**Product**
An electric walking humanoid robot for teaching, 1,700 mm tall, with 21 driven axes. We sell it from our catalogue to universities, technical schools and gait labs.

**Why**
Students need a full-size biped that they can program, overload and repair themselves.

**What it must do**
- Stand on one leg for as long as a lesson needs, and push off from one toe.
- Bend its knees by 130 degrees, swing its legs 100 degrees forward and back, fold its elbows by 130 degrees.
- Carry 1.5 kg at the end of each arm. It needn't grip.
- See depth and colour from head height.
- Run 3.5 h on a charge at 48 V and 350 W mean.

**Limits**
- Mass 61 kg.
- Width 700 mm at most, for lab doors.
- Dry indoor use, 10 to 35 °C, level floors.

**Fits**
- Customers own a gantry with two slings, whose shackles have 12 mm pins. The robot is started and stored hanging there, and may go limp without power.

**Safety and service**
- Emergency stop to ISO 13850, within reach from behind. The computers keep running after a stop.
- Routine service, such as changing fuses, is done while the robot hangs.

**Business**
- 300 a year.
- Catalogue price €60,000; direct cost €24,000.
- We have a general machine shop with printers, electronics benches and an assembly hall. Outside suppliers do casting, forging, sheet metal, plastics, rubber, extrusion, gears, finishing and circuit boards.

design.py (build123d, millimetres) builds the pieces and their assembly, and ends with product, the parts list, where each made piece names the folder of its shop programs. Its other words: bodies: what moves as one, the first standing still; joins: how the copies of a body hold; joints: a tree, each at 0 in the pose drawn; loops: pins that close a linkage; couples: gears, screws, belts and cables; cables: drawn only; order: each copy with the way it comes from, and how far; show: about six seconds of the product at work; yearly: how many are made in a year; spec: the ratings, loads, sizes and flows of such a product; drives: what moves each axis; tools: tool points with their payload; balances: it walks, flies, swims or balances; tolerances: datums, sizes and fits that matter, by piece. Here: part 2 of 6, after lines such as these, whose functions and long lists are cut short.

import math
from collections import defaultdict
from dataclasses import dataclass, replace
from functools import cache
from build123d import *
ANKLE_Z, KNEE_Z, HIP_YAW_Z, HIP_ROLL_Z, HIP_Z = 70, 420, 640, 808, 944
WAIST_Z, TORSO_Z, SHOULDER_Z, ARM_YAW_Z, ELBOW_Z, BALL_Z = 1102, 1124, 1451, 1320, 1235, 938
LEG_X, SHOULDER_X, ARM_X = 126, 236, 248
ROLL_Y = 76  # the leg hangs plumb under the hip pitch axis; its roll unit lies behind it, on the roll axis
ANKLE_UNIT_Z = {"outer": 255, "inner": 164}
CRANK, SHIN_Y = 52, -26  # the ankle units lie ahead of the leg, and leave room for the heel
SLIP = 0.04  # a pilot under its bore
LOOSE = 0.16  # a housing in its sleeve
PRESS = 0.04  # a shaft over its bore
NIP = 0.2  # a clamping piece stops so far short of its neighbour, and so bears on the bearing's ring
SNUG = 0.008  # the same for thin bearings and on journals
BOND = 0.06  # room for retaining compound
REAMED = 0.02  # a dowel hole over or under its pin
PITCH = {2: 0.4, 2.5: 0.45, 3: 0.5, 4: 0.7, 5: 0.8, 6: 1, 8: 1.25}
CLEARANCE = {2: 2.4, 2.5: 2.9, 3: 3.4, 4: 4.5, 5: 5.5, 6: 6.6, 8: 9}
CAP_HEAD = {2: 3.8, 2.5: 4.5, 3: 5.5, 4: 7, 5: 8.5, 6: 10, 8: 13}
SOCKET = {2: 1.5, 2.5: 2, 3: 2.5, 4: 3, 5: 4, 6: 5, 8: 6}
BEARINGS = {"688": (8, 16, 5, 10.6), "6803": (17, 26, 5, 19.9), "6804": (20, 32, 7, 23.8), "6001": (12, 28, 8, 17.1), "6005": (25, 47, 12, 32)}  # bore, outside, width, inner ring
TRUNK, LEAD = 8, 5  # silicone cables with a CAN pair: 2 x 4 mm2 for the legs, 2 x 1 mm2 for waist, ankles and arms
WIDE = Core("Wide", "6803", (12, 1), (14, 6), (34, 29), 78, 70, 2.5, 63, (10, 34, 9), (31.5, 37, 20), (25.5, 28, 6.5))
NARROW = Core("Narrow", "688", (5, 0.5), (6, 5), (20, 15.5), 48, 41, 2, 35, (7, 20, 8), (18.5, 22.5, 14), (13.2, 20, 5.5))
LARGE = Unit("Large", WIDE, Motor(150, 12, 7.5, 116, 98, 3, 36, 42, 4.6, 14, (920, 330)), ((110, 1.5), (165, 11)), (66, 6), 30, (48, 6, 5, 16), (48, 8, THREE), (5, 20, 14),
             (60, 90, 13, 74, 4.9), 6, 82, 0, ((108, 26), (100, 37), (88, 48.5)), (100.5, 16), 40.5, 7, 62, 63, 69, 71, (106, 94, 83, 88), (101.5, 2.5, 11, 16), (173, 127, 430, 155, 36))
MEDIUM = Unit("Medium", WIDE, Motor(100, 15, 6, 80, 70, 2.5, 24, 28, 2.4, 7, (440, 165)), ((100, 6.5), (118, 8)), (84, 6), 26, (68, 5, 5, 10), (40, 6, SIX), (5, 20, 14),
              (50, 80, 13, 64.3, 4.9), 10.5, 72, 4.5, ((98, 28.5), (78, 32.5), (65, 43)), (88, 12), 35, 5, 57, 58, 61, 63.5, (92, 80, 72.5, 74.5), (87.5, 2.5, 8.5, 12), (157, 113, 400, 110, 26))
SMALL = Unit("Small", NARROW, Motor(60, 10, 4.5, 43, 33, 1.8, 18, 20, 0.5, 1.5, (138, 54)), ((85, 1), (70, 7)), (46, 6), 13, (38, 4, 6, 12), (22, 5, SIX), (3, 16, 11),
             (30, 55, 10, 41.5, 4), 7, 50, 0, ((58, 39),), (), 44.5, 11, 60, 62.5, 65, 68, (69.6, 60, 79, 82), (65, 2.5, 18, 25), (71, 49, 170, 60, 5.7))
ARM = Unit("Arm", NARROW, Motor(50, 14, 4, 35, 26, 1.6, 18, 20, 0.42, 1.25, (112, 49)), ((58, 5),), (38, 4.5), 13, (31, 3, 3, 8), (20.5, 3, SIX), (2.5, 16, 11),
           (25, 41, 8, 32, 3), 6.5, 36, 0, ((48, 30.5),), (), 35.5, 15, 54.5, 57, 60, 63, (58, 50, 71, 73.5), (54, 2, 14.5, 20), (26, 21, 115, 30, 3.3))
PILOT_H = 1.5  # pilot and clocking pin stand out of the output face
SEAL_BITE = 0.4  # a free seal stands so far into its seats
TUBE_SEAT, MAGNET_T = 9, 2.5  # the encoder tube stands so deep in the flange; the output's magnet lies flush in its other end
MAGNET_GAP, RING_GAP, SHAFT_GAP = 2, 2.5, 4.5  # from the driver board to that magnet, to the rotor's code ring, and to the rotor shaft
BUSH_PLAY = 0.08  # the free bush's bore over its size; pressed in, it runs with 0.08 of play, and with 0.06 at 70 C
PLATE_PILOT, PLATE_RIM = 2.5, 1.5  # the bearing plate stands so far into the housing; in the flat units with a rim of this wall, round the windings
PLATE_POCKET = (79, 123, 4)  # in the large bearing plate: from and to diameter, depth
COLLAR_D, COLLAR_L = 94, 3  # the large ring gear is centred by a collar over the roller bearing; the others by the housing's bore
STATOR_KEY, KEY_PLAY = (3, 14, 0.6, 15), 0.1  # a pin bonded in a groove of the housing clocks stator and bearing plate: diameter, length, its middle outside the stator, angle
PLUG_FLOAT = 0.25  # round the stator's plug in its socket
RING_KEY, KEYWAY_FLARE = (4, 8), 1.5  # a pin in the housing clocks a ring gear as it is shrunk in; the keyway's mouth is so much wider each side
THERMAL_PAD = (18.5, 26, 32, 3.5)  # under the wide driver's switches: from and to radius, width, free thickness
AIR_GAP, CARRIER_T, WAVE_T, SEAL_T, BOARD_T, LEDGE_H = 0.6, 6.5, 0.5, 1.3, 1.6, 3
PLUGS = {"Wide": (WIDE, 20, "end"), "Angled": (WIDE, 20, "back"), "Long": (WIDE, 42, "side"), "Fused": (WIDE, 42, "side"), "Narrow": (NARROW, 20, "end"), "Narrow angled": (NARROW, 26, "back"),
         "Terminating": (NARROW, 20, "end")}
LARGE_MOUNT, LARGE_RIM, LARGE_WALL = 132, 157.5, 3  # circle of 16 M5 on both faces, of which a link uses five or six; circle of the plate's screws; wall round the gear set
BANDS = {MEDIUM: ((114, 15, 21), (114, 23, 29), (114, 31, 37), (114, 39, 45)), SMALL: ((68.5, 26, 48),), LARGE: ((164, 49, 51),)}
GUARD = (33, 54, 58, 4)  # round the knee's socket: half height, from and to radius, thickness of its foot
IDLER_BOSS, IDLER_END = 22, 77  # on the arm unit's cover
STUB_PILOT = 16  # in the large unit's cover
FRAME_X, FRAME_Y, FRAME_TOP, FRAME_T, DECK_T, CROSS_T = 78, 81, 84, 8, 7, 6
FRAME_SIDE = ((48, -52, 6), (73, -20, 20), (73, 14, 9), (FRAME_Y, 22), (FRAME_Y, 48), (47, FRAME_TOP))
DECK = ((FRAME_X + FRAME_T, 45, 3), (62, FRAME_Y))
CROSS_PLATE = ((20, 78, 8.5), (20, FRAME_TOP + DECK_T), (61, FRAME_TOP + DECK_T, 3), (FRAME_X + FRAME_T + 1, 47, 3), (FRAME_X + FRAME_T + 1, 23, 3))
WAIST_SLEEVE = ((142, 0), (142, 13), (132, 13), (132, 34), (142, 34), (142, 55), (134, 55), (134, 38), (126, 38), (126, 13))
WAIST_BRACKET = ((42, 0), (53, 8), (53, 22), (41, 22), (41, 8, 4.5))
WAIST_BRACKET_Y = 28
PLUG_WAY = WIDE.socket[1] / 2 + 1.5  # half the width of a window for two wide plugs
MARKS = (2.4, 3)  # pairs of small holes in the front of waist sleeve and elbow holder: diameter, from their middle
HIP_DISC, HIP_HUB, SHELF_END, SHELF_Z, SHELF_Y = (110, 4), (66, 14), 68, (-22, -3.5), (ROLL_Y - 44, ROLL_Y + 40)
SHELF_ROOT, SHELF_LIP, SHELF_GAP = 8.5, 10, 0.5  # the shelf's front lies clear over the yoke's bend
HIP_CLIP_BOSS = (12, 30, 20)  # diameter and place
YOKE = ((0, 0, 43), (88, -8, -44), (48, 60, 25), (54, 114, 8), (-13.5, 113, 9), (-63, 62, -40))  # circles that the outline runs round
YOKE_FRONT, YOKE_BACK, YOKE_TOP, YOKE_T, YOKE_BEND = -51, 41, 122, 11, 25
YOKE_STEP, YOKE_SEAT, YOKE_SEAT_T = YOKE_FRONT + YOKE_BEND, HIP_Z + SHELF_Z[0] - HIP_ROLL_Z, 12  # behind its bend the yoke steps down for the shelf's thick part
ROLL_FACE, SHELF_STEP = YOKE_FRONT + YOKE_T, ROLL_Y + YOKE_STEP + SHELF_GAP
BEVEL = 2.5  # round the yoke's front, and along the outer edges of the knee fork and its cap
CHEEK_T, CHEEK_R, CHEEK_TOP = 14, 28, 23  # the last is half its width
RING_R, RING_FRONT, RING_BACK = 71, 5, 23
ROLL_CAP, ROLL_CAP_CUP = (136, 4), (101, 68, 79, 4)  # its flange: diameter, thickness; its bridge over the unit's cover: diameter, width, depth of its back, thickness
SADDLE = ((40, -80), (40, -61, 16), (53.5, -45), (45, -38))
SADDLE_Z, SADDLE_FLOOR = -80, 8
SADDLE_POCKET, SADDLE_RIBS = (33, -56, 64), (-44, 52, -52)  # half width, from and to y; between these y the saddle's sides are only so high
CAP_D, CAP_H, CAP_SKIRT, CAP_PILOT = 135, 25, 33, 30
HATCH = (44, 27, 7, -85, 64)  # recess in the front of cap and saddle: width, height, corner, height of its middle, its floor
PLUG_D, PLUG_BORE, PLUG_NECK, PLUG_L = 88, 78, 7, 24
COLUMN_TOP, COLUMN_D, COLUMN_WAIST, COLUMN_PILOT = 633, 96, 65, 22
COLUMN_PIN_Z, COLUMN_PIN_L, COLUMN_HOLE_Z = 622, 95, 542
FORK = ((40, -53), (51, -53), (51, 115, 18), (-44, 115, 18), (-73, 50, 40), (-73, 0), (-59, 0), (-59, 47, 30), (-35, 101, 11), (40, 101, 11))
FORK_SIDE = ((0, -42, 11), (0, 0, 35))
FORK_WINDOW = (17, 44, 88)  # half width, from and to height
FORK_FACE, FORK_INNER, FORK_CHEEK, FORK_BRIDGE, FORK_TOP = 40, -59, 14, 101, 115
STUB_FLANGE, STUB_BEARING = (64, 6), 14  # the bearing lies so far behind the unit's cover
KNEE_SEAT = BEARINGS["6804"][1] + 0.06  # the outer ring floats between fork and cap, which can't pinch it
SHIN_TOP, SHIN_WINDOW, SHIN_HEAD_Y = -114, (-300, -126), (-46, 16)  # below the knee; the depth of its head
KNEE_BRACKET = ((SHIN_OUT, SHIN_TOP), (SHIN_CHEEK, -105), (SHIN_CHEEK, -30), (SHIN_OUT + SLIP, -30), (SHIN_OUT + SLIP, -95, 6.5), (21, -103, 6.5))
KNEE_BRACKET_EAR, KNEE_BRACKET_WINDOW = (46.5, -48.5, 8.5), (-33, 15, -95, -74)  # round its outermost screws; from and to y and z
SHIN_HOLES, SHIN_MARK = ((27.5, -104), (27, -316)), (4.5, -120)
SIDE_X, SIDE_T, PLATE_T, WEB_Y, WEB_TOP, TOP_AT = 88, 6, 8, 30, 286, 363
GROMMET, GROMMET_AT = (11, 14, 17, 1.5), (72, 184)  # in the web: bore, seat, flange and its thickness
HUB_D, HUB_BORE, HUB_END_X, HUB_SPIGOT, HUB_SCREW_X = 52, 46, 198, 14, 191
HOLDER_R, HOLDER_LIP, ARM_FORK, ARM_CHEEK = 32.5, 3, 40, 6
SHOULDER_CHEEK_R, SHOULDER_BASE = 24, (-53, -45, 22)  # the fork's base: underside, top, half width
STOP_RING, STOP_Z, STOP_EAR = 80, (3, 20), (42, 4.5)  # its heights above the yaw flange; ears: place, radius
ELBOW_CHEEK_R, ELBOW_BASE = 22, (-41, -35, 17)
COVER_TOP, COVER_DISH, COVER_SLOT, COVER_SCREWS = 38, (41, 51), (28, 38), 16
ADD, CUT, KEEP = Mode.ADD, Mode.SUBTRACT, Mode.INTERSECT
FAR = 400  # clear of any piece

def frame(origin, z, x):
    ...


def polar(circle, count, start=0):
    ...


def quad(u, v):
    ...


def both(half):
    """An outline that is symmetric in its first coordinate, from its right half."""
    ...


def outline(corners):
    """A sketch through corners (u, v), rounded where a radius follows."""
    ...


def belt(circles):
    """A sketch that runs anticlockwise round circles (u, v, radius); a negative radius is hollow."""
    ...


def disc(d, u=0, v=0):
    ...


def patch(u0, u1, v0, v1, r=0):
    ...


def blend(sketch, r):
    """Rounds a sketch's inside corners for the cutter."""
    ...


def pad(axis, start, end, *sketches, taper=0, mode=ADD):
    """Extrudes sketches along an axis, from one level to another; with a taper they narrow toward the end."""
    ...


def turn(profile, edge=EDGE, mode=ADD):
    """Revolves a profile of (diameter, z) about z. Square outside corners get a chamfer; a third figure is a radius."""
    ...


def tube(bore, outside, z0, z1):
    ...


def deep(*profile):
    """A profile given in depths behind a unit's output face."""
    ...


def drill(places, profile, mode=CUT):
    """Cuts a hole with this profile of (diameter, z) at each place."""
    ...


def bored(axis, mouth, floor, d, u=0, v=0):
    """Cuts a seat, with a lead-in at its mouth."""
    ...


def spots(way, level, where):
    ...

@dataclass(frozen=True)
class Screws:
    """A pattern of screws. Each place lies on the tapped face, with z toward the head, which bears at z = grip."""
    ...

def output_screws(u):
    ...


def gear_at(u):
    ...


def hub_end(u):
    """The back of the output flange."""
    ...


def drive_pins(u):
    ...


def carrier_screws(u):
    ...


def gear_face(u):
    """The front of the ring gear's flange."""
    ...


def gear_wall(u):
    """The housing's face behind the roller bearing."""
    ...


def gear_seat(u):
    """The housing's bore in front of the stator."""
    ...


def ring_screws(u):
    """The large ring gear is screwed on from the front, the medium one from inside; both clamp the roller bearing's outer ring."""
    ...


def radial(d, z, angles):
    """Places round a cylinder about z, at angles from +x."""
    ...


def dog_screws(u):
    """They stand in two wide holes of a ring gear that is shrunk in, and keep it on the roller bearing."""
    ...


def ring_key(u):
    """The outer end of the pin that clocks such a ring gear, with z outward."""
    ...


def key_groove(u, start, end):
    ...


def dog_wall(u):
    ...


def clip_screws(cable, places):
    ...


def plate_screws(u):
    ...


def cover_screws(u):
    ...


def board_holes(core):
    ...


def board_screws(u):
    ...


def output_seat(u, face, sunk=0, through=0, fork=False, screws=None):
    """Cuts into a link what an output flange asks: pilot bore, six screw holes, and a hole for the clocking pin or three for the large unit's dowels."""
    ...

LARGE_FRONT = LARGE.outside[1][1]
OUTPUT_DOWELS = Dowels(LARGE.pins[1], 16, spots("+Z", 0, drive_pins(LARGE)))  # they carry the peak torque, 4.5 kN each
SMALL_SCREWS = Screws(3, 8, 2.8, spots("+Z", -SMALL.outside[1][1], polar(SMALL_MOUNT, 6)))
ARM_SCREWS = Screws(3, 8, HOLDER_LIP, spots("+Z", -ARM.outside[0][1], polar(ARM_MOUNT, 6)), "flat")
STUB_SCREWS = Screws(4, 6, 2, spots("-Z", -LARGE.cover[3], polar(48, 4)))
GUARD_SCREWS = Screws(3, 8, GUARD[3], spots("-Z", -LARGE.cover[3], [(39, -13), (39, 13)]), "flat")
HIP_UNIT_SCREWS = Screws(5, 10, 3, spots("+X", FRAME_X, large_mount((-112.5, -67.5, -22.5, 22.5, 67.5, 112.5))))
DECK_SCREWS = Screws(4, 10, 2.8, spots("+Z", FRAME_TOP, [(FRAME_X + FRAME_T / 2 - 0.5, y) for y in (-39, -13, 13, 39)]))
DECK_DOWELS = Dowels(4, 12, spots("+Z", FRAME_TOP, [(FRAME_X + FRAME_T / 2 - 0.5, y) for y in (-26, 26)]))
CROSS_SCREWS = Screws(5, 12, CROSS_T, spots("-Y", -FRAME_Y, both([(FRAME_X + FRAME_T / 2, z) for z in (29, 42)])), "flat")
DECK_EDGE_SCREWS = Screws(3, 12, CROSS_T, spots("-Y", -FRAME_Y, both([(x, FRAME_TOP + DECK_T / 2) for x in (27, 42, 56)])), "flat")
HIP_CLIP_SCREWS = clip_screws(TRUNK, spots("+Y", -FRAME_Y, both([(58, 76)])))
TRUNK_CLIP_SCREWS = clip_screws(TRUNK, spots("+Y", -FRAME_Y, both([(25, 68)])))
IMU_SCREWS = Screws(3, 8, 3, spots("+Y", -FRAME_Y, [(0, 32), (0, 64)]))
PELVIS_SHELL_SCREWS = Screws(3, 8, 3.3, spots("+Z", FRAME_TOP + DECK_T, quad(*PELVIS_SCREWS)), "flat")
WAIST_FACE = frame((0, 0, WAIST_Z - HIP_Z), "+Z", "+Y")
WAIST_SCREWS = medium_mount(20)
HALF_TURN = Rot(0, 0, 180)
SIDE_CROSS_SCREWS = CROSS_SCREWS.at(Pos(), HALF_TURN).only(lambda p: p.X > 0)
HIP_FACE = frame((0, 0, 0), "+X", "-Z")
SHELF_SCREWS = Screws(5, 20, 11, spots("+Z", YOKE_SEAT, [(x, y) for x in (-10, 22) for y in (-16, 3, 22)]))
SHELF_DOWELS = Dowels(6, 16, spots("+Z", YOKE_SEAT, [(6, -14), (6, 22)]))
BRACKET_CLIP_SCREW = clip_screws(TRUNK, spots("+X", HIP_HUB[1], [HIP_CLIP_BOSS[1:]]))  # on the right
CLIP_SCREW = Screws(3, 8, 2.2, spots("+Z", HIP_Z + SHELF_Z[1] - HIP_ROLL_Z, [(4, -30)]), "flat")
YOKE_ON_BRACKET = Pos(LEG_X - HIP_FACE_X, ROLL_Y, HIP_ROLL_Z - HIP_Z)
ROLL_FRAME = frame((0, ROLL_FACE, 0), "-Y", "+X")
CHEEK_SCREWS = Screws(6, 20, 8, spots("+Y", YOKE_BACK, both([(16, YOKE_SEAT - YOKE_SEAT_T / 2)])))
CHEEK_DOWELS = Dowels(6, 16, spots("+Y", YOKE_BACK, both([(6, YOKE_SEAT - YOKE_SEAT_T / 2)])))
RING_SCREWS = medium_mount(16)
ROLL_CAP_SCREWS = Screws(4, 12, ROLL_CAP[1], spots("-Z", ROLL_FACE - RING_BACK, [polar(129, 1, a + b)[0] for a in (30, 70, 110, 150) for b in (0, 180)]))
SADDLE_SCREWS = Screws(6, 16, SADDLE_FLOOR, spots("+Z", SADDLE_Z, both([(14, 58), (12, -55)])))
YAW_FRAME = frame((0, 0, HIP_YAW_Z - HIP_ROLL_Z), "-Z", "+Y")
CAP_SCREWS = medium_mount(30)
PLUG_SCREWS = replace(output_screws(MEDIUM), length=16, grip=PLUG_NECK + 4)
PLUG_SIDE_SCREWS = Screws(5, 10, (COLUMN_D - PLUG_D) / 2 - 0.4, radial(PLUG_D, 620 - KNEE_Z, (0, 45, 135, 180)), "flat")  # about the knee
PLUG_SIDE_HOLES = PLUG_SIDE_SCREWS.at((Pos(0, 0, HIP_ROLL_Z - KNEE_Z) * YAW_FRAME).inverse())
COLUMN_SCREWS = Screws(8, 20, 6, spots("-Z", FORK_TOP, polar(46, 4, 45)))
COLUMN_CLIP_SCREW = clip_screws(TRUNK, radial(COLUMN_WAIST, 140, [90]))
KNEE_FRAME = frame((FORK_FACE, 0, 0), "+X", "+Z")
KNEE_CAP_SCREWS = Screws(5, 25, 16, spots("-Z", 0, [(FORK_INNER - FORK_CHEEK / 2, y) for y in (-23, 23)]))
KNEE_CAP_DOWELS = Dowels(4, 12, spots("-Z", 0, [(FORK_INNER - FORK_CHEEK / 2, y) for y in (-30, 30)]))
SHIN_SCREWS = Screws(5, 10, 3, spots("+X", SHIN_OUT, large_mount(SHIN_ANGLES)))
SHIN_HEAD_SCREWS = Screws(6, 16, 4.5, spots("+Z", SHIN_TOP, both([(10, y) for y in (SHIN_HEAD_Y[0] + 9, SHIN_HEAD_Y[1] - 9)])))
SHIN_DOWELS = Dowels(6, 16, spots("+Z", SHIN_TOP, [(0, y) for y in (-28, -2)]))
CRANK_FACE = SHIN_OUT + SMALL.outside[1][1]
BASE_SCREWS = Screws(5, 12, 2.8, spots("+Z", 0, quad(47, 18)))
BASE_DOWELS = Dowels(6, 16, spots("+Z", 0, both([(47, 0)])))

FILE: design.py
HUB_CLIP_SCREW = clip_screws(LEAD, radial(HUB_D, 22, [180]))  # in the hub's frame
ARM_OFFSET = ARM_X - SHOULDER_X
SHOULDER_ROLL_FRAME = frame((0, -ARM_FORK, 0), "-Y", "+X")
SLEEVE_TOP_SCREWS = Screws(3, 10, 4.5, spots("+Z", SHOULDER_BASE[0], [(ARM_OFFSET + x, y) for x, y in quad(16, 29.5)]))
SHOULDER_COVER_SCREWS = Screws(3, 10, COVER_DISH[1] - ARM_FORK - ARM_CHEEK, spots("-Y", -ARM_FORK - ARM_CHEEK, [(-COVER_SCREWS, 0), (COVER_SCREWS, 0)]), "flat")
STOP_SET_SCREWS = Screws(3, 6, 6, tuple(Rot(0, 0, a) * frame((0, HOLDER_R, sum(STOP_Z) / 2), "+Y", "+X") for a in (-40, 40)), "set")
STOP_SET_HOLES = replace(STOP_SET_SCREWS, places=tuple(p * Pos(0, 0, STOP_RING / 2 - HOLDER_R) for p in STOP_SET_SCREWS.places))
STOP_DOG = Screws(4, 10, -1, radial(STOP_RING, sum(STOP_Z) / 2, [90]), "set")  # it passes the sleeve, and takes the knock of the stop
IDLER_PULLER = Screws(5, 6, 0, spots("-Z", 0, [(0, 0)]))  # the thread that an idler pin is pulled by
STOP_PIN, STOP_PIN_R, STOP_LUG, STOP_POSTS = (4, 12), 33.2, 3, 36  # the lug's half width; the radius that the pin passes the posts in
ELBOW_FRAME = frame((-ARM_FORK, 0, 0), "-X", "+Z")
FOREARM_SCREWS = Screws(4, 16, ELBOW_BASE[1] - ELBOW_BASE[0], spots("+Z", ELBOW_BASE[0], polar(23, 4, 45)), "flat")


def flange_step(u):
    """The shoulder that bears on the roller bearing's inner ring."""
    return min(u.flange[0], int(u.roller[3] - 2))


def seal_seat(u):
    """The diameter that the seal's lip runs on."""
    return u.flange[0] if u.flange[0] < u.lip else flange_step(u)


def seal_end(u):
    """The depth at which that diameter ends."""
    return u.flange[1] if u.flange[0] < u.lip else u.roller_at


def rotor_span(u):
    return u.stack_at - 2, u.stack_at + u.motor.stack + 2


def shaft_sizes(u):
    """Journal, sun gear's seat, hub's seat and collar."""
    d, _, _, ring = BEARINGS[u.core.bearing]
    return d, d + 1, d + 1.5, int(ring * 2) / 2


def sun_flat(u):
    """From the axis to the flat that drives the sun gear."""
    return shaft_sizes(u)[0] / 2 + 0.1


def hub_seat(u):
    """From and to depth. It is knurled: warm aluminium would let go of a plain seat."""
    web = rear_bearing_at(u) - 1.5
    return web - u.web, web


def rear_bearing_at(u):
    return u.board_at - 13


def shaft_end(u):
    return u.board_at - SHAFT_GAP


def rear_d(u):
    """Behind its seat the small unit is thinner, and passes freely through both shin plates."""
    return u.cover[0] if u is SMALL else u.outside[-1][0]


def housing(u):
    m, end, wall = u.motor, u.case_end, gear_wall(u)
    steps = [p for (d, depth), (_, to) in zip(u.outside, [*u.outside[1:], (0, end)]) for p in ((d, depth), (d, to))]
    body = u.outside[-1][0]
    steps[-1:] = [*[p for d, start, stop in BANDS.get(u, ()) for p in ((body, start), (d, start), (d, stop), (rear_d(u), stop))], (rear_d(u), end)]
    room, hollow, collar = gear_seat(u), body - 2 * LARGE_WALL, gear_at(u) - COLLAR_L - NIP
    relief = [(room, wall), (u.roller[1], wall)]
    if u is LARGE:
        relief = [(room, u.stack_at - 3), (hollow, u.stack_at - 3), (hollow, wall), (COLLAR_D + 2 * NIP, wall), (COLLAR_D + 2 * NIP, collar), (u.roller[1], collar)]
    with BuildPart() as part:
        turn(deep(*steps, (m.od + BOND, end), (m.od + BOND, u.stack_at), (room, u.stack_at), *relief,
                  (u.roller[1], u.roller_at), (u.lip, u.roller_at), (u.lip, u.outside[0][1])))
        key_groove(u, -end, STATOR_KEY[1] + NIP - end)
        (plate_screws if u.ring_screws else cover_screws)(u).tap()
        if not u.ring_screws:
            dog_screws(u).tap(dog_wall(u) + 1)
            drill([ring_key(u)], [(RING_KEY[0] - REAMED, 1), (RING_KEY[0] - REAMED, -RING_KEY[1])])
        if u is LARGE:
            ring_screws(u).clear(10)
            Screws(5, 10, 3, spots("+Z", -LARGE_FRONT, polar(LARGE_MOUNT, 16))).tap(wall - LARGE_FRONT)
        elif u is MEDIUM:
            ring_screws(u).tap()
            RING_SCREWS.tap()
        elif u is SMALL:
            SMALL_SCREWS.clear(4)
        else:
            ARM_SCREWS.tap()
    return part.part


def output_flange(u):
    (d, t), (seat, wall), pin = u.flange, u.core.tube, u.pins[1] + REAMED
    end, hub, ring = hub_end(u), u.roller[0], BEARINGS[u.core.bearing][3]
    bore, shoulder = seat - 2 * wall, tube_span(u)[0]
    with BuildPart() as part:
        turn(deep((bore, -PILOT_H), (u.pilot - SLIP, -PILOT_H), (u.pilot - SLIP, 0), (d, 0), (d, t), (flange_step(u), t), (flange_step(u), u.roller_at),
                  (hub, u.roller_at), (hub, end), (round(ring) + 2, end), (round(ring) + 2, end - 1), (seat, end - 1), (seat, shoulder), (bore, shoulder)))
        drill(spots("+Z", 0, drive_pins(u)), [(pin, 0), (pin, -end)])
        carrier_screws(u).clear(end)
        output_screws(u).tap(0 if u is LARGE else u.roller_at)
    return part.part


def rotor_shaft(u):
    journal, sun, seat, collar = shaft_sizes(u)
    start, rear, bore = hub_end(u), rear_bearing_at(u), u.core.bush[0]
    (hub, web), journal, sun = hub_seat(u), journal + SNUG, sun - BOND
    with BuildPart() as part:
        turn(deep((bore, start), (journal, start), (journal, start + 5), (sun, start + 5), (sun, hub), (seat + PRESS, hub), (seat + PRESS, web),
                  (collar, web), (collar, rear), (journal, rear), (journal, shaft_end(u)), (bore, shaft_end(u))), edge=0.3)
        pad("Z", -start, -u.gear[-1][1] - 0.5, patch(sun_flat(u), FAR, -FAR, FAR), mode=CUT)
    return part.part


def rotor_hub(u):
    (front, back), bore = rotor_span(u), shaft_sizes(u)[2]
    (start, web), seat, hollow = hub_seat(u), u.motor.bore - BOND, u.motor.bore - {LARGE: 6, MEDIUM: 4}.get(u, 3)
    end = max(back + 1.5, web)
    rear = [(hollow, end), (hollow, web)] if end > web + 0.5 else []
    nose = [(hollow, start), (hollow, front)] if start > front else []
    with BuildPart() as part:
        turn(deep((seat, min(front, start)), (seat, back), (u.motor.bore + 3, back), (u.motor.bore + 3, end), *rear, (bore, web), (bore, start), *nose))
    return part.part


def plate_pockets():
    """Between four spokes of the large plate, which carry the cover's screws."""
    inner, outer, _ = PLATE_POCKET
    with BuildSketch() as pockets:
        add(disc(outer) - disc(inner))
        add([patch(-FAR, FAR, -3.5, 3.5).rotate(Axis.Z, a) for a in (45, 135)], mode=CUT)
        fillet(vertices(), 6.5)
    return pockets.faces()


def bearing_plate(u):
    _, seat, width, ring = BEARINGS[u.core.bearing]
    boss, pilot, ledge, room = seat + 5, u.motor.od + BOND - SLIP, u.cover[1] - (SLIP if u in (LARGE, ARM) else 0.1), u.core.code_ring[0] + 2  # these two covers carry a bearing
    rear, face, nose, board = rear_bearing_at(u), u.plate_at, u.case_end - PLATE_PILOT, u.board_at
    dish, (inner, outer, wide), key = min(nose, board - 9), u.core.terminal, (STATOR_KEY[0] + KEY_PLAY) / 2
    with BuildPart() as part:
        turn(deep((seat + REAMED, rear), (boss, rear), (boss, dish), (room + 8, dish), (room + 8, nose), (pilot, nose), (pilot, u.case_end), (rear_d(u), u.case_end),
                  (rear_d(u), u.plate_end), (ledge, u.plate_end), (ledge, board), (u.core.ledge, board), (u.core.ledge, board - LEDGE_H), (room, board - LEDGE_H), (room, board - 6.5),
                  (round(ring) + 2, board - 6.5), (round(ring) + 2, rear + width + WAVE_T), (seat + REAMED, rear + width + WAVE_T)))
        if face > nose:
            pad("Z", -face, -nose, disc(pilot - 2 * PLATE_RIM) - disc(room + 8), mode=CUT)  # room for the end windings
        pad("Z", -board, -face, patch(-outer - 0.5, 2 - inner, -wide / 2 - 0.5, wide / 2 + 0.5, 2.2), mode=CUT)  # the stator's plug passes
        pad("Z", -u.case_end, -nose, patch(u.motor.od / 2 - 2 * PLATE_RIM, FAR, -key, key, 1.5).rotate(Axis.Z, STATOR_KEY[3]), mode=CUT)
        board_screws(u).tap(board - face)
        if u.ring_screws:
            plate_screws(u).clear()
            cover_screws(u).tap(u.plate_end - face)
        else:
            replace(cover_screws(u), grip=u.plate_end - u.case_end).clear()
        if u is LARGE:
            pad("Z", -face, -face - PLATE_POCKET[2], *plate_pockets(), mode=CUT)
            Screws(5, 10, 3, spots("-Z", -u.plate_end, polar(LARGE_MOUNT, 16))).tap(u.plate_end - face)
            notch = patch(LARGE_RIM / 2 - 4, FAR, -4, 4, 3.9)  # the heads lie in notches of the rim
            pad("Z", -u.plate_end, -u.case_end - plate_screws(u).grip, *[notch.rotate(Axis.Z, 22.5 + 45 * k) for k in range(8)], mode=CUT)
        if u is MEDIUM:
            RING_SCREWS.clear()
    return part.part


def socket_top(u):
    return u.board_at + BOARD_T + u.core.socket[2]


def unit_cover(u):
    outside, bore, floor, end = u.cover
    seat, half = BEARINGS["688"], u.core.socket[1] / 2 + 1
    middle = {ARM: [(IDLER_BOSS, end), (IDLER_BOSS, IDLER_END), (seat[1] - SNUG, IDLER_END), (seat[1] - SNUG, IDLER_END - seat[2]), (13, IDLER_END - seat[2]), (13, floor)],
              LARGE: [(STUB_PILOT, end), (STUB_PILOT, floor)]}.get(u, [(0, end), (0, floor)])
    with BuildPart() as part:
        turn(deep((bore, u.plate_end), (outside, u.plate_end), (outside, end), *middle, (bore, floor)))
        window = patch(socket_at(u.core) - 2, FAR, -half, half, 3.5)  # for the socket; in the medium and arm units it runs through the floor
        pad("Z", -end if socket_top(u) > floor else -socket_top(u) - 0.8, -u.plate_end, window, mode=CUT)
        cover_screws(u).clear(12)
        if u is LARGE:
            STUB_SCREWS.tap(end - floor)
            GUARD_SCREWS.tap(end - floor)
    return part.part


def tube_span(u):
    return hub_end(u) - 1 - TUBE_SEAT, u.board_at - MAGNET_GAP


def encoder_tube(u):
    """It is ground: bonded against a shoulder of the flange, it runs in a bush at the rotor shaft's end."""
    d, wall = u.core.tube
    with BuildPart() as part:
        turn(deep(*tube(d - 2 * wall, d - SLIP, *tube_span(u))), edge=0)
    return part.part


def driver_board(core):
    inner, _, wide = core.terminal
    with BuildPart() as part:
        pad("Z", 0, BOARD_T, disc(core.board_d))
        pad("Z", 0, BOARD_T, patch(-FAR, 0.5 - inner, -wide / 2 - 0.5, wide / 2 + 0.5, 1), *[disc(core.board_screw + 0.2, *p) for p in board_holes(core)], mode=CUT)
    return part.part


def make_medium_housing():
    return housing(MEDIUM)


def make_medium_rotor_shaft():
    return rotor_shaft(MEDIUM)


def make_medium_rotor_hub():
    return rotor_hub(MEDIUM)


def make_medium_bearing_plate():
    return bearing_plate(MEDIUM)


def make_medium_output_flange():
    return output_flange(MEDIUM)


def make_medium_encoder_tube():
    return encoder_tube(MEDIUM)


def make_wide_driver_board():
    return driver_board(WIDE)


def make_medium_unit_cover():
    return unit_cover(MEDIUM)


def make_large_housing():
    return housing(LARGE)


def make_large_rotor_shaft():
    return rotor_shaft(LARGE)


def make_large_rotor_hub():
    return rotor_hub(LARGE)


def make_large_bearing_plate():
    return bearing_plate(LARGE)


def make_large_output_flange():
    return output_flange(LARGE)


def make_large_encoder_tube():
    return encoder_tube(LARGE)


def make_large_unit_cover():
    return unit_cover(LARGE)


def make_small_housing():
    return housing(SMALL)


def make_small_rotor_shaft():
    return rotor_shaft(SMALL)


def make_small_rotor_hub():
    return rotor_hub(SMALL)


def make_small_bearing_plate():
    return bearing_plate(SMALL)


def make_small_output_flange():
    return output_flange(SMALL)


def make_small_encoder_tube():
    return encoder_tube(SMALL)


def make_narrow_driver_board():
    return driver_board(NARROW)


def make_small_unit_cover():
    return unit_cover(SMALL)


def make_arm_housing():
    return housing(ARM)


def make_arm_rotor_shaft():
    return rotor_shaft(ARM)


def make_arm_rotor_hub():
    return rotor_hub(ARM)


def make_arm_bearing_plate():
    return bearing_plate(ARM)


def make_arm_output_flange():
    return output_flange(ARM)


def make_arm_encoder_tube():
    return encoder_tube(ARM)


def make_arm_unit_cover():
    return unit_cover(ARM)


# ================================================================ joint units: bought pieces
def terminal_way(core, gap=0):
    """Its outer corners are rounder, as a key."""
    inner, outer, wide = core.terminal
    return outline([(x, y, r + gap) for x, y, r in ((-outer - gap, -wide / 2 - gap, 2.4), (gap - inner, -wide / 2 - gap, 1), (gap - inner, wide / 2 + gap, 1), (-outer - gap, wide / 2 + gap, 2.4))])


def stator(u):
    """Its leads are moulded into a foot and a plug, onto which the driver board is put; a notch in the stack takes the key."""
    m, (start, _, wide), z = u.motor, u.core.terminal, lambda depth: u.stack_at + u.motor.stack - depth
    outer, inner = m.od - 2 * m.rim, m.gap_d + 2.6
    with BuildPart() as part:
        turn([(m.gap_d, 0), (inner, 0), (inner, -m.coil), (outer, -m.coil), (outer, 0), (m.od, 0), (m.od, m.stack), (outer, m.stack), (outer, m.stack + m.coil),
              (inner, m.stack + m.coil), (inner, m.stack), (m.gap_d, m.stack)], edge=0)
        with Locations((0, 0, -m.coil), (0, 0, m.stack + m.coil)), PolarLocations((outer + inner) / 4, m.slots):
            Box((outer - inner) / 2 + 2, 1, m.coil * 1.5, mode=CUT)  # between the coils
        key_groove(u, 0, m.stack)
        pad("Z", z(u.plate_at - 0.5), z(u.plate_at - 3), patch(-m.gap_d / 2 - 4, -start, -wide / 2, wide / 2, 1))
        pad("Z", z(u.board_at + BOARD_T + u.core.motor_socket[2] - 1.5), z(u.plate_at - 3), terminal_way(u.core))
    return part.part


def motor_socket(core):
    """It stands on the driver board, over the notch in its rim. Its sprung contacts let the plug float."""
    start, wide, height = core.motor_socket
    with BuildPart() as part:
        pad("Z", 0, height, patch(-FAR, -start, -wide / 2, wide / 2) & disc(core.board_d))
        pad("Z", 0, height - 1, terminal_way(core, PLUG_FLOAT), mode=CUT)
    return part.part


def rotor(u):
    m = u.motor
    outer = m.gap_d - 2 * AIR_GAP
    with BuildPart() as part:
        turn(tube(m.bore, outer, -2, m.stack + 2), edge=0)
        with Locations((0, 0, m.stack / 2)), PolarLocations(outer / 2, m.poles):
            Box((outer - m.bore) * 0.55, 0.5, m.stack + 4, mode=CUT)  # between the magnets
    return part.part


def roller_outer_ring(u):
    _, outside, width, circle, roller = u.roller
    track, h = circle + 0.5, roller * 0.707
    with BuildPart() as part:
        turn([(track, 0), (outside, 0), (outside, width), (track, width), (track, width / 2 + h), (track + 2 * h, width / 2), (track, width / 2 - h)])
    return part.part


def roller_inner_ring(u):
    bore, _, width, circle, roller = u.roller
    track, h = circle - 0.5, roller * 0.707
    with BuildPart() as part:  # the row of rollers is one ridge on this ring
        turn([(bore, 0), (track, 0), (track, width / 2 - h), (circle, width / 2 - h), (circle + 2 * h, width / 2), (circle, width / 2 + h), (track, width / 2 + h), (track, width), (bore, width)])
    return part.part


def sun_d(u):
    return shaft_sizes(u)[1] + (6 if u.ring_screws else 3)


def ring_gear(u):
    """The fixed part of the gear set, with its planets, or its pins and discs, undrawn. It is recessed past the roller bearing's inner ring."""
    face, recess, floor = gear_at(u), u.roller[3] + 2, hub_end(u) + CARRIER_T + 0.5
    start, bore = gear_face(u), u.roller[1] + REAMED
    steps = [p for (d, to), (_, depth) in zip(u.gear, [(0, start), *u.gear]) for p in ((d, depth), (d, to))]
    pilot = [(bore, face), (bore, face - COLLAR_L), (COLLAR_D, face - COLLAR_L), (COLLAR_D, start)] if u is LARGE else []
    with BuildPart() as part:
        turn(deep(*steps, (sun_d(u) + 1, u.gear[-1][1]), (sun_d(u) + 1, floor), (recess, floor), (recess, face), *pilot))
        if u is LARGE:
            ring_screws(u).tap(u.gear[0][1] - start)
        if u is MEDIUM:
            ring_screws(u).clear()
        if not u.ring_screws:
            dogs = dog_screws(u)
            drill(dogs.places, [(dogs.d + 0.5, 0), (dogs.d + 0.5, dogs.grip - dogs.length)])
            key, half = ring_key(u).position, RING_KEY[0] / 2 + REAMED
            keyway = both(((half + KEYWAY_FLARE, -face), (half, -face - KEYWAY_FLARE), (half, key.Z - 2 * half, half - REAMED)))
            pad("X", key.X, key.X + RING_KEY[1] + NIP, outline(keyway), mode=CUT)
    return part.part


def carrier(u):
    """It stands off the flange's hub, and so clamps the roller bearing's inner ring."""
    _, seat, width, ring = BEARINGS[u.core.bearing]
    face, back, hub = hub_end(u) + NIP, hub_end(u) + CARRIER_T, u.roller[0] + (-SLIP if u.spigot else 0.5)
    tips = [-OUTPUT_DOWELS.length / 2 - 1] * 3 if u is LARGE else [PILOT_H, -1, -1]  # the long drive pin also clocks the link
    with BuildPart() as part:
        turn(deep((seat, face), (hub, face), (hub, gear_at(u)), (flange_step(u), gear_at(u)), (flange_step(u), back), (round(ring) + 1, back), (round(ring) + 1, face + width), (seat, face + width)), edge=0)
        for p, tip in zip(drive_pins(u), tips):
            pad("Z", -face, tip, disc(u.pins[1], *p))
        carrier_screws(u).tap(back - face)
    return part.part


def sun_gear(u):
    """Or the eccentric of a cycloidal set."""
    with BuildPart() as part:
        turn(deep(*tube(0, sun_d(u), hub_end(u) + CARRIER_T + 0.5, u.gear[-1][1])))
        pad("Z", -FAR, 0, disc(shaft_sizes(u)[1]) & patch(-FAR, sun_flat(u) + BOND / 2, -FAR, FAR), mode=CUT)
    return part.part


def output_seal(u):
    with BuildPart() as part:
        d, rim, top = seal_seat(u) - SEAL_BITE, u.lip + SEAL_BITE, seal_end(u) - SEAL_T
        turn(deep((d, top), (rim, top), (rim, seal_end(u) - 0.3), (d + 2, seal_end(u) - 0.3), (d, top + 0.4)), edge=0)
    return part.part


def bearing_ring(size, inner):
    bore, outside, width, ring = BEARINGS[size]
    race = lambda d, half: [(d, width / 2 - half), (d - 0.9, width / 2 - half), (d - 0.9, width / 2 + half), (d, width / 2 + half)]
    with BuildPart() as part:  # the row of balls is one ridge in the outer ring
        turn([(bore, 0), (ring, 0), *race(ring, width / 8 + 0.03), (ring, width), (bore, width)] if inner else
             [(outside, 0), (ring + 0.4, 0), *race(ring + 0.4, width / 8), (ring + 0.4, width), (outside, width)], edge=0.2)
    return part.part


def ring(bore, outside, height):
    """A plain ring: washer, spacer, spring pin or magnet."""
    with BuildPart() as part:
        turn(tube(bore, outside, 0, height), edge=0)
    return part.part


def wave_washer(core):
    _, outside, _, inner = BEARINGS[core.bearing]
    return ring(round(inner) + 1, outside - 0.4, WAVE_T)


def tube_bush(core):
    return ring(core.tube[0] + BUSH_PLAY, core.bush[0] + PRESS, core.bush[1])


def make_grommet():
    bore, seat, flange, t = GROMMET
    with BuildPart() as part:
        turn([(bore, -PLATE_T - 1), (seat + 0.1, -PLATE_T - 1), (seat + 0.1, 0), (flange, 0), (flange, t), (bore, t)])
    return part.part


def make_thermal_pad():
    """It lies on the bearing plate, and is drawn into the board that squeezes it."""
    inner, outer, wide, t = THERMAL_PAD
    with BuildPart() as part:
        pad("Z", 0, t, patch(-outer, -inner, -wide / 2, wide / 2))
    return part.part


def magnet_d(core):
    return core.tube[0] - 2 * core.tube[1]


def output_magnet(core):
    """It is read on the axis, and closes the tube against dust."""
    return ring(0, magnet_d(core) - BOND, MAGNET_T)


def rotor_encoder_ring(core):
    """A reflective code ring, without any magnet; its hub seats on the rotor shaft's end."""
    journal, outside, seat = BEARINGS[core.bearing][0], core.code_ring[0], SHAFT_GAP - RING_GAP
    with BuildPart() as part:
        turn([(core.bush[0], 0), (outside, 0), (outside, 1), (journal + 3, 1), (journal + 3, seat + 2.5), (journal + BOND, seat + 2.5), (journal + BOND, seat), (core.bush[0], seat)], edge=0)
    return part.part


def socket_at(core):
    return core.board_d / 2 - core.socket[0] - 2


def socket_way(core):
    """One corner is cut off as a key."""
    w, h = core.socket[1] / 4 - 0.8, core.socket[2] / 2 - 0.8
    return outline([(-w, -h), (w, -h), (w, h - 1.2), (w - 1.2, h), (-w, h)])


def bus_socket(core):
    """Two keyed ways side by side, in and out, each with two power and two CAN contacts."""
    depth, width, height = core.socket
    with BuildPart() as part:
        pad("Z", 0, height, patch(0, depth, -width / 2, width / 2))
        pad("X", 2, depth, *[socket_way(core).translate((y, height / 2, 0)) for y in (-width / 4, width / 4)], mode=CUT)
    return part.part


def bus_plug(kind):
    """It lies in a way of the socket, whose floor is its origin; its boot stands out of the unit for the fingers."""
    core, boot, _ = PLUGS[kind]
    depth, width, height = core.socket
    with BuildPart() as part:
        pad("X", 0, depth - 2, socket_way(core))
        pad("X", depth - 2, depth - 2 + boot, patch(0.3 - width / 4, width / 4 - 0.3, 0.1 - height / 2, height / 2 - 0.1, 1))
    return part.part


# ================================================================ screws
def screw(head, d, length):
    tip = [(0, -length), (d - 1.2 * PITCH[d], -length), (d, 0.6 * PITCH[d] - length)]
    top, key = {"cap": d, "button": 0.55 * d}.get(head, 0), SOCKET[d] * (1 if head == "cap" else 0.6 if head == "set" else 0.8)
    shape = {"cap": [(d, 0), (CAP_HEAD[d], 0), (CAP_HEAD[d], 0.9 * d), (CAP_HEAD[d] - 0.2 * d, d)], "flat": [(d, -0.62 * d), (2.24 * d, 0)], "set": [(d, 0)],
             "button": [(d, 0), (1.9 * d if d < 8 else 14, 0), (1.9 * d if d < 8 else 14, 0.1 * d), (1.4 * d, 0.4 * d), (0.85 * d, 0.55 * d)]}[head]
    with BuildPart() as part:
        turn([*tip, *shape, (0, top)], edge=0)
        pad("Z", top - 0.5 * d, top, outline(polar(key / math.cos(math.pi / 6), 6)), mode=CUT)
    return part.part

# ================================================================ pelvis (origin: the middle of the hip pitch axis
def make_pelvis_side():
    with BuildPart() as part:
        pad("X", FRAME_X, FRAME_X + FRAME_T, outline(both(FRAME_SIDE)))
        bored("X", FRAME_X, FRAME_X + FRAME_T, LARGE.outside[0][0] + SLIP)
        pad("X", FRAME_X, FRAME_X + FRAME_T, patch(-42, 42, -FAR, 0), mode=CUT)  # the seat is open below
        HIP_UNIT_SCREWS.clear(6)
        DECK_SCREWS.tap()
        DECK_DOWELS.slip(DECK_DOWELS.length / 2 + 2)
        SIDE_CROSS_SCREWS.tap()
    return part.part


def make_pelvis_deck():
    top = FRAME_TOP + DECK_T
    with BuildPart() as part:
        pad("Z", FRAME_TOP, top, outline(both([*[(x, -y, *r) for x, y, *r in DECK[::-1]], *DECK])))
        pad("Z", FRAME_TOP, top, disc(MEDIUM.cover[0] + 2), patch(-PLUG_WAY, PLUG_WAY, 0, FAR), mode=CUT)
        DECK_SCREWS.at(Pos(), HALF_TURN).clear(5)
        DECK_DOWELS.at(Pos(), HALF_TURN).tight(DECK_T)
        WAIST_SCREWS.at(WAIST_FACE).clear(5)
        DECK_EDGE_SCREWS.at(Pos(), HALF_TURN).tap()
        PELVIS_SHELL_SCREWS.tap(DECK_T)
    return part.part


def make_pelvis_cross_plate():
    with BuildPart() as part:
        pad("Y", -FRAME_Y - CROSS_T, -FRAME_Y, outline(both(CROSS_PLATE)))
        pad("Y", -FRAME_Y - CROSS_T, -FRAME_Y, *[patch(s * 19, s * 68, 33, 61, 9) for s in (1, -1)], mode=CUT)
        CROSS_SCREWS.clear()
        DECK_EDGE_SCREWS.clear()
        IMU_SCREWS.tap(CROSS_T)
        HIP_CLIP_SCREWS.tap(CROSS_T)
        TRUNK_CLIP_SCREWS.tap(CROSS_T)
    return part.part


WAIST_MARKS = spots("-Y", -WAIST_SLEEVE[0][0] / 2, both([(MARKS[1], WAIST_SLEEVE[5][1] - 3)]))


def make_waist_sleeve():
    seat, floor = MEDIUM.outside[-1][0] + LOOSE, WAIST_Z - MEDIUM.plate_end - HIP_Z - FRAME_TOP - DECK_T
    with BuildPart() as part:
        turn([*WAIST_SLEEVE, (seat, WAIST_SLEEVE[-1][1]), (seat, floor), (MEDIUM.cover[0] + 2, floor), (MEDIUM.cover[0] + 2, 0)], edge=0.8)
        pad("Z", 0, floor, patch(-PLUG_WAY, PLUG_WAY, 0, FAR), mode=CUT)  # for the unit's plugs
        drill(WAIST_MARKS, [(MARKS[0], 0), (MARKS[0], -MARKS[0])])
        WAIST_SCREWS.at(Pos(0, 0, -FRAME_TOP - DECK_T) * WAIST_FACE).clear()
    return part.part


def make_waist_bracket():
    height, floor = TORSO_Z - WAIST_Z, WAIST_BRACKET[-1][1]
    with BuildPart() as part:
        pad("Y", -WAIST_BRACKET_Y, WAIST_BRACKET_Y, outline(both(WAIST_BRACKET)))
        pad("Z", 0, floor, blend(disc(MEDIUM.flange[0] - 2) + patch(-42, 42, -WAIST_BRACKET_Y, WAIST_BRACKET_Y), 9))
        output_seat(MEDIUM, frame((0, 0, 0), "+Z", "+Y"), 6, floor)
        BASE_SCREWS.at(Pos(0, 0, height)).tap()
        BASE_DOWELS.at(Pos(0, 0, height)).slip()
    return part.part


# ================================================================ leg (each piece about the axis that it lies at)
@cache
def hip_bracket():
    """The shelf carries the hip's roll torque."""
    hub = belt(((0, 0, HIP_HUB[0] / 2), *[(SHELF_Y[1], z, 0) for z in SHELF_Z]))  # its tail carries the shelf
    (low, high), root, reach = SHELF_Z, HIP_HUB[1], SHELF_ROOT + 2
    shelf = lambda z, r: outline([(0, z - reach), (root, z - reach), (root, z, r), (SHELF_END, z), (SHELF_END, high), (root, high, SHELF_ROOT), (root, high + reach), (0, high + reach)])
    with BuildPart() as part:
        pad("Y", SHELF_Y[0], SHELF_STEP, shelf(high - SHELF_LIP, YOKE[4][2] + SHELF_GAP))
        pad("Y", SHELF_STEP, SHELF_Y[1], shelf(low, SHELF_ROOT))
        pad("X", 0, SHELF_END, hub, mode=KEEP)
        pad("X", 0, root, blend(hub + disc(*HIP_CLIP_BOSS), 11))
        pad("X", 0, HIP_DISC[1], blend(disc(HIP_DISC[0]) + hub, 11))
        output_seat(LARGE, HIP_FACE, root + SHELF_ROOT, 8)
        SHELF_SCREWS.at(YOKE_ON_BRACKET).clear(high - low)
        SHELF_DOWELS.at(YOKE_ON_BRACKET).tight(high - low)
    return part.part


def make_hip_bracket():
    with BuildPart() as part:
        add(hip_bracket())
        CLIP_SCREW.at(YOKE_ON_BRACKET).tap(SHELF_LIP)
    return part.part


def make_right_hip_bracket():
    with BuildPart() as part:
        add(mirror(hip_bracket(), Plane.YZ, mode=Mode.PRIVATE))
        flipped(BRACKET_CLIP_SCREW).tap()
    return part.part


def make_hip_yoke():
    under = YOKE_SEAT - YOKE_SEAT_T
    with BuildPart() as part:
        pad("Y", YOKE_FRONT, YOKE_BACK, belt(YOKE))
        chamfer(faces().sort_by(Axis.Y)[0].edges(), BEVEL)
        pad("Y", YOKE_STEP, YOKE_BACK, patch(-FAR, FAR, YOKE_SEAT - YOKE[4][2], FAR) - belt(YOKE).translate((0, YOKE_SEAT - YOKE_TOP, 0)) - patch(0, FAR, 0, YOKE_SEAT), mode=CUT)
        pad("X", -FAR, FAR, outline([(YOKE_FRONT, -FAR), (ROLL_FACE, -FAR), (ROLL_FACE, under, YOKE_BEND - YOKE_T), (YOKE_BACK, under), (YOKE_BACK, YOKE_TOP), (YOKE_FRONT, YOKE_TOP, YOKE_BEND)]), mode=KEEP)
        pad("Y", ROLL_FACE - 6, ROLL_FACE, patch(-11, 52, 52, under - 20, 9), mode=CUT)
        output_seat(MEDIUM, ROLL_FRAME, 6)
        SHELF_SCREWS.tap(YOKE_SEAT_T)
        SHELF_DOWELS.slip(YOKE_SEAT_T)
        CHEEK_SCREWS.tap()
        CHEEK_DOWELS.slip()
    return part.part


def make_right_hip_yoke():
    with BuildPart() as part:
        add(mirror(make_hip_yoke(), Plane.YZ, mode=Mode.PRIVATE))
    return part.part


def make_hip_rear_cheek():  # its bearing takes the hip's pitch torque, 4.6 kN at most
    _, seat, width, _ = BEARINGS["6005"]
    with BuildPart() as part:
        pad("Y", YOKE_BACK, YOKE_BACK + CHEEK_T, belt(((0, 0, CHEEK_R), (CHEEK_TOP - 2, YOKE_SEAT, 2), (2 - CHEEK_TOP, YOKE_SEAT, 2))))
        bored("Y", YOKE_BACK, YOKE_BACK + width, seat)
        pad("Y", YOKE_BACK, YOKE_BACK + CHEEK_T, disc(seat - 4), patch(-16, 16, 34, YOKE_SEAT - 28, 9), mode=CUT)
        CHEEK_SCREWS.clear(7)
        CHEEK_DOWELS.tight(CHEEK_T)
    return part.part


def hatch():
    width, height, corner, z, floor = HATCH
    pad("Y", -FAR, -floor, patch(-width / 2, width / 2, z - height / 2, z + height / 2, corner), mode=CUT)


def make_hip_roll_ring():
    """Its origin lies where the hip's roll and yaw axes cross; the saddle reaches forward from the ring over the yaw unit."""
    body, front, back = MEDIUM.outside[-1][0], ROLL_Y + RING_FRONT, ROLL_Y + RING_BACK
    (half, start, end), (rib_start, rib_end, rib_top), floor = SADDLE_POCKET, SADDLE_RIBS, SADDLE_Z + SADDLE_FLOOR
    with BuildPart() as part:
        pad("Y", -CAP_D / 2, back, outline(both(SADDLE)))
        pad("Z", SADDLE_Z, 0, disc(CAP_D) + patch(-FAR, FAR, 0, FAR), mode=KEEP)
        pad("Y", front, back, disc(2 * RING_R))
        pad("Y", front, back, *[disc(6.4, *p) for p in polar(2 * RING_R + 3, 18) if p[1] > -30], mode=CUT)
        bored("Y", back, -CAP_D, body + LOOSE)
        pad("Z", floor, 0, patch(-half, half, start, end, 10.5), mode=CUT)
        pad("X", -FAR, FAR, patch(rib_start, rib_end, rib_top, 0, 10.5), mode=CUT)
        pad("Y", rib_start, front, *[patch(s * SADDLE[0][0], s * FAR, -FAR, 0) for s in (1, -1)], mode=CUT)  # behind its flared front the saddle has flat sides
        pad("Z", SADDLE_Z, floor, *[patch(-26, 26, s * 21, s * 44, 10.5) for s in (1, -1)], mode=CUT)
        pad("Z", SADDLE_Z, SADDLE_Z + 12, patch(-30, 30, end + 6, back - 6, 10.5), mode=CUT)
        bored("Z", SADDLE_Z, floor, CAP_PILOT)
        pad("Y", -FAR, -59, *[disc(7, x, -63) for x in (-25, 25)], mode=CUT)
        hatch()
        ROLL_CAP_SCREWS.at(Pos(0, ROLL_Y, 0) * ROLL_FRAME).tap()
        SADDLE_SCREWS.clear(30)
    return part.part


def make_hip_roll_cap():  # in the roll unit's frame: it holds the unit in the ring, and carries the rear bearing
    (flange, t), (cup, width, end, roof), (journal, _, wide, shoulder) = ROLL_CAP, ROLL_CAP_CUP, BEARINGS["6005"]
    pilot, room, seat, cheek = MEDIUM.outside[-1][0] + LOOSE - SLIP, MEDIUM.cover[0] + 2, RING_BACK - ROLL_FACE, YOKE_BACK - ROLL_FACE
    with BuildPart() as part:
        turn(deep((room, MEDIUM.plate_end), (pilot, MEDIUM.plate_end), (pilot, seat), (flange, seat), (flange, seat + t), (cup, seat + t), (cup, end), (shoulder - 1, end), (shoulder - 1, cheek),
                  (journal + SNUG, cheek), (journal + SNUG, cheek + wide), (14, cheek + wide), (14, end - roof), (room, end - roof)))
        pad("Z", -end, -seat - t, *[patch(s * width / 2, s * FAR, -FAR, FAR) for s in (1, -1)], mode=CUT)
        pad("Z", -seat - t, -seat - 1, patch(-FAR, FAR, -PLUG_WAY, PLUG_WAY), mode=CUT)  # for the plugs, on either side
        RING_SCREWS.clear()
        ROLL_CAP_SCREWS.clear()
    return part.part


def make_hip_yaw_cap():
    seat, top, floor = MEDIUM.outside[-1][0] + LOOSE, SADDLE_Z, HIP_YAW_Z + MEDIUM.plate_end - HIP_ROLL_Z
    with BuildPart() as part:
        turn([(0, top + PILOT_H), (CAP_PILOT - SLIP, top + PILOT_H), (CAP_PILOT - SLIP, top), (CAP_D, top), (CAP_D, top - CAP_H), (seat + 4, top - CAP_SKIRT),
              (seat, top - CAP_SKIRT), (seat, floor), (100, floor), (100, top - 3), (0, top - 3)])
        pad("Z", floor, top - 3, belt(((34, 0, 24), (-34, 0, 24))), mode=CUT)  # between the screws
        pad("Z", top - CAP_SKIRT, floor + 14, patch(-PLUG_WAY, PLUG_WAY, 0, FAR), mode=CUT)  # window for the socket
        hatch()
        CAP_SCREWS.at(YAW_FRAME).clear(8)
        SADDLE_SCREWS.tap()
    return part.part


def make_thigh_plug():
    end, floor, seat = PLUG_NECK + PLUG_L, PLUG_SCREWS.grip, PLUG_D - 2 * SLIP
    with BuildPart() as part:
        turn([(MEDIUM.pilot, 0), (77, 0), (77, PLUG_NECK), (seat, PLUG_NECK), (seat, end), (PLUG_BORE, end), (PLUG_BORE, floor), (MEDIUM.pilot, floor)])
        output_seat(MEDIUM, Location(), 0, floor, screws=PLUG_SCREWS)
        PLUG_SIDE_HOLES.tap((PLUG_D - PLUG_BORE) / 2 + 0.5)
        pad("X", -FAR, FAR, disc(8, 0, HIP_YAW_Z - COLUMN_PIN_Z), mode=CUT)
    return part.part


def make_thigh_column():
    """Its origin lies on the knee axis."""
    top, low = COLUMN_TOP - KNEE_Z, FORK_TOP
    with BuildPart() as part:
        turn([(PLUG_D, top), (COLUMN_D, top), (COLUMN_D, top - 30, 12), (COLUMN_WAIST, top - 54, 40), (COLUMN_WAIST, low), (COLUMN_PILOT - SLIP, low), (COLUMN_PILOT - SLIP, low - 2), (14, low - 2),
              (14, low + 16), (COLUMN_WAIST - 7, low + 16), (COLUMN_WAIST - 7, top - 52), (PLUG_D - 4, top - 31), (PLUG_D - 4, top - PLUG_L), (PLUG_D, top - PLUG_L)])
        pad("Y", -FAR, FAR, disc(8, 0, COLUMN_PIN_Z - KNEE_Z), disc(6.5, 0, COLUMN_HOLE_Z - KNEE_Z), mode=CUT)
        PLUG_SIDE_SCREWS.clear(1)
        drill(PLUG_SIDE_SCREWS.places, [(CLEARANCE[PLUG_SIDE_SCREWS.d], z) for z in (-1, 0)])
        COLUMN_SCREWS.tap(16)
        COLUMN_CLIP_SCREW.tap(4.5)
    return part.part


def make_knee_fork():
    half, low, high = FORK_WINDOW
    with BuildPart() as part:
        pad("Y", -40, 40, outline(FORK))
        pad("X", -FAR, FAR, fork_side(), mode=KEEP)
        inner, *_, outer = faces().filter_by(Axis.X).sort_by(Axis.X)
        chamfer([face.edges().sort_by(Axis.Z)[0] for face in (outer, inner)], BEVEL)  # the outer cheek's runs on over the bridge
        pad("X", -FAR, FAR, patch(-half, half, low, high, 11), mode=CUT)
        pad("X", -FAR, FORK_INNER, disc(KNEE_SEAT), mode=CUT)
        bored("Z", FORK_TOP, FORK_BRIDGE, COLUMN_PILOT)
        output_seat(LARGE, KNEE_FRAME, 12, 12, fork=True)
        COLUMN_SCREWS.clear(10)
        KNEE_CAP_SCREWS.tap()
        KNEE_CAP_DOWELS.slip()
    return part.part


def fork_side():
    return belt(FORK_SIDE) + patch(-FORK_SIDE[1][2], FORK_SIDE[1][2], 0, FAR)


def make_knee_bearing_cap():
    with BuildPart() as part:
        pad("X", FORK_INNER - FORK_CHEEK, FORK_INNER, fork_side() & patch(-FAR, FAR, -FAR, 0))
        chamfer(faces().sort_by(Axis.X)[0].edges(), BEVEL)
        pad("X", -FAR, FORK_INNER, disc(KNEE_SEAT), mode=CUT)
        KNEE_CAP_SCREWS.clear(40)
        KNEE_CAP_DOWELS.tight()
    return part.part


def make_knee_stub():
    (d, t), (journal, _, width, shoulder), face = STUB_FLANGE, BEARINGS["6804"], LARGE.cover[3]
    pilot, end = STUB_PILOT - SLIP, face + STUB_BEARING + width
    with BuildPart() as part:
        turn(deep((11, face - 2), (pilot, face - 2), (pilot, face), (d, face), (d, face + t), (int(shoulder), face + t), (int(shoulder), end - width), (journal + SNUG, end - width), (journal + SNUG, end), (11, end)))
        STUB_SCREWS.clear(t)
    return part.part


def make_knee_socket_guard():
    """In the knee unit's frame."""
    (half, inner, outer, t), end = GUARD, LARGE.cover[3]
    with BuildPart() as part:
        pad("Z", -end - t, -end, patch(30, outer, -half, half, 2) - disc(STUB_FLANGE[0] + 2))
        pad("Z", -end, -LARGE.plate_end - 1, patch(inner, outer, -half, half))
        slots = [patch(y - 4, y + 4, -z - 1.5, -z + 1.5) for y, z in ((-25.5, 75), (25.5, 75), (-7, 86), (7, 86))]
        pad("X", inner, outer, patch(-PLUG_WAY, PLUG_WAY, -socket_top(LARGE) - 0.6, -LARGE.board_at - 1), *slots, mode=CUT)
        GUARD_SCREWS.clear()
    return part.part


def ankle_unit_frame(which, s):
    """The output face of an ankle unit that is screwed to one side of the shin."""
    return frame((s * CRANK_FACE, SHIN_Y, ANKLE_UNIT_Z[which] - KNEE_Z), (s, 0, 0), "+Z")


def make_knee_bracket():
    """Its origin lies on the knee axis."""
    (y, z, r), (front, back) = KNEE_BRACKET_EAR, SHIN_HEAD_Y
    with BuildPart() as part:
        pad("Y", -FAR, FAR, outline(both(KNEE_BRACKET)))
        pad("X", -FAR, FAR, belt(((front, SHIN_TOP, 0), (back, SHIN_TOP, 0), (y, z, r), (-y, z, r))), mode=KEEP)
        pad("X", -FAR, FAR, disc(LARGE.outside[0][0] + SLIP), mode=CUT)
        pad("X", -FAR, FAR, patch(*KNEE_BRACKET_WINDOW, 8.5), mode=CUT)
        pad("Y", -FAR, front + 6, *[disc(3.5, *p) for p in both(SHIN_HOLES[:1])], mode=CUT)
        SHIN_SCREWS.at(Pos(), HALF_TURN).clear(6)
        SHIN_HEAD_SCREWS.clear(8)
        SHIN_DOWELS.tight(KNEE_BRACKET[-1][1] - SHIN_TOP)
    return part.part
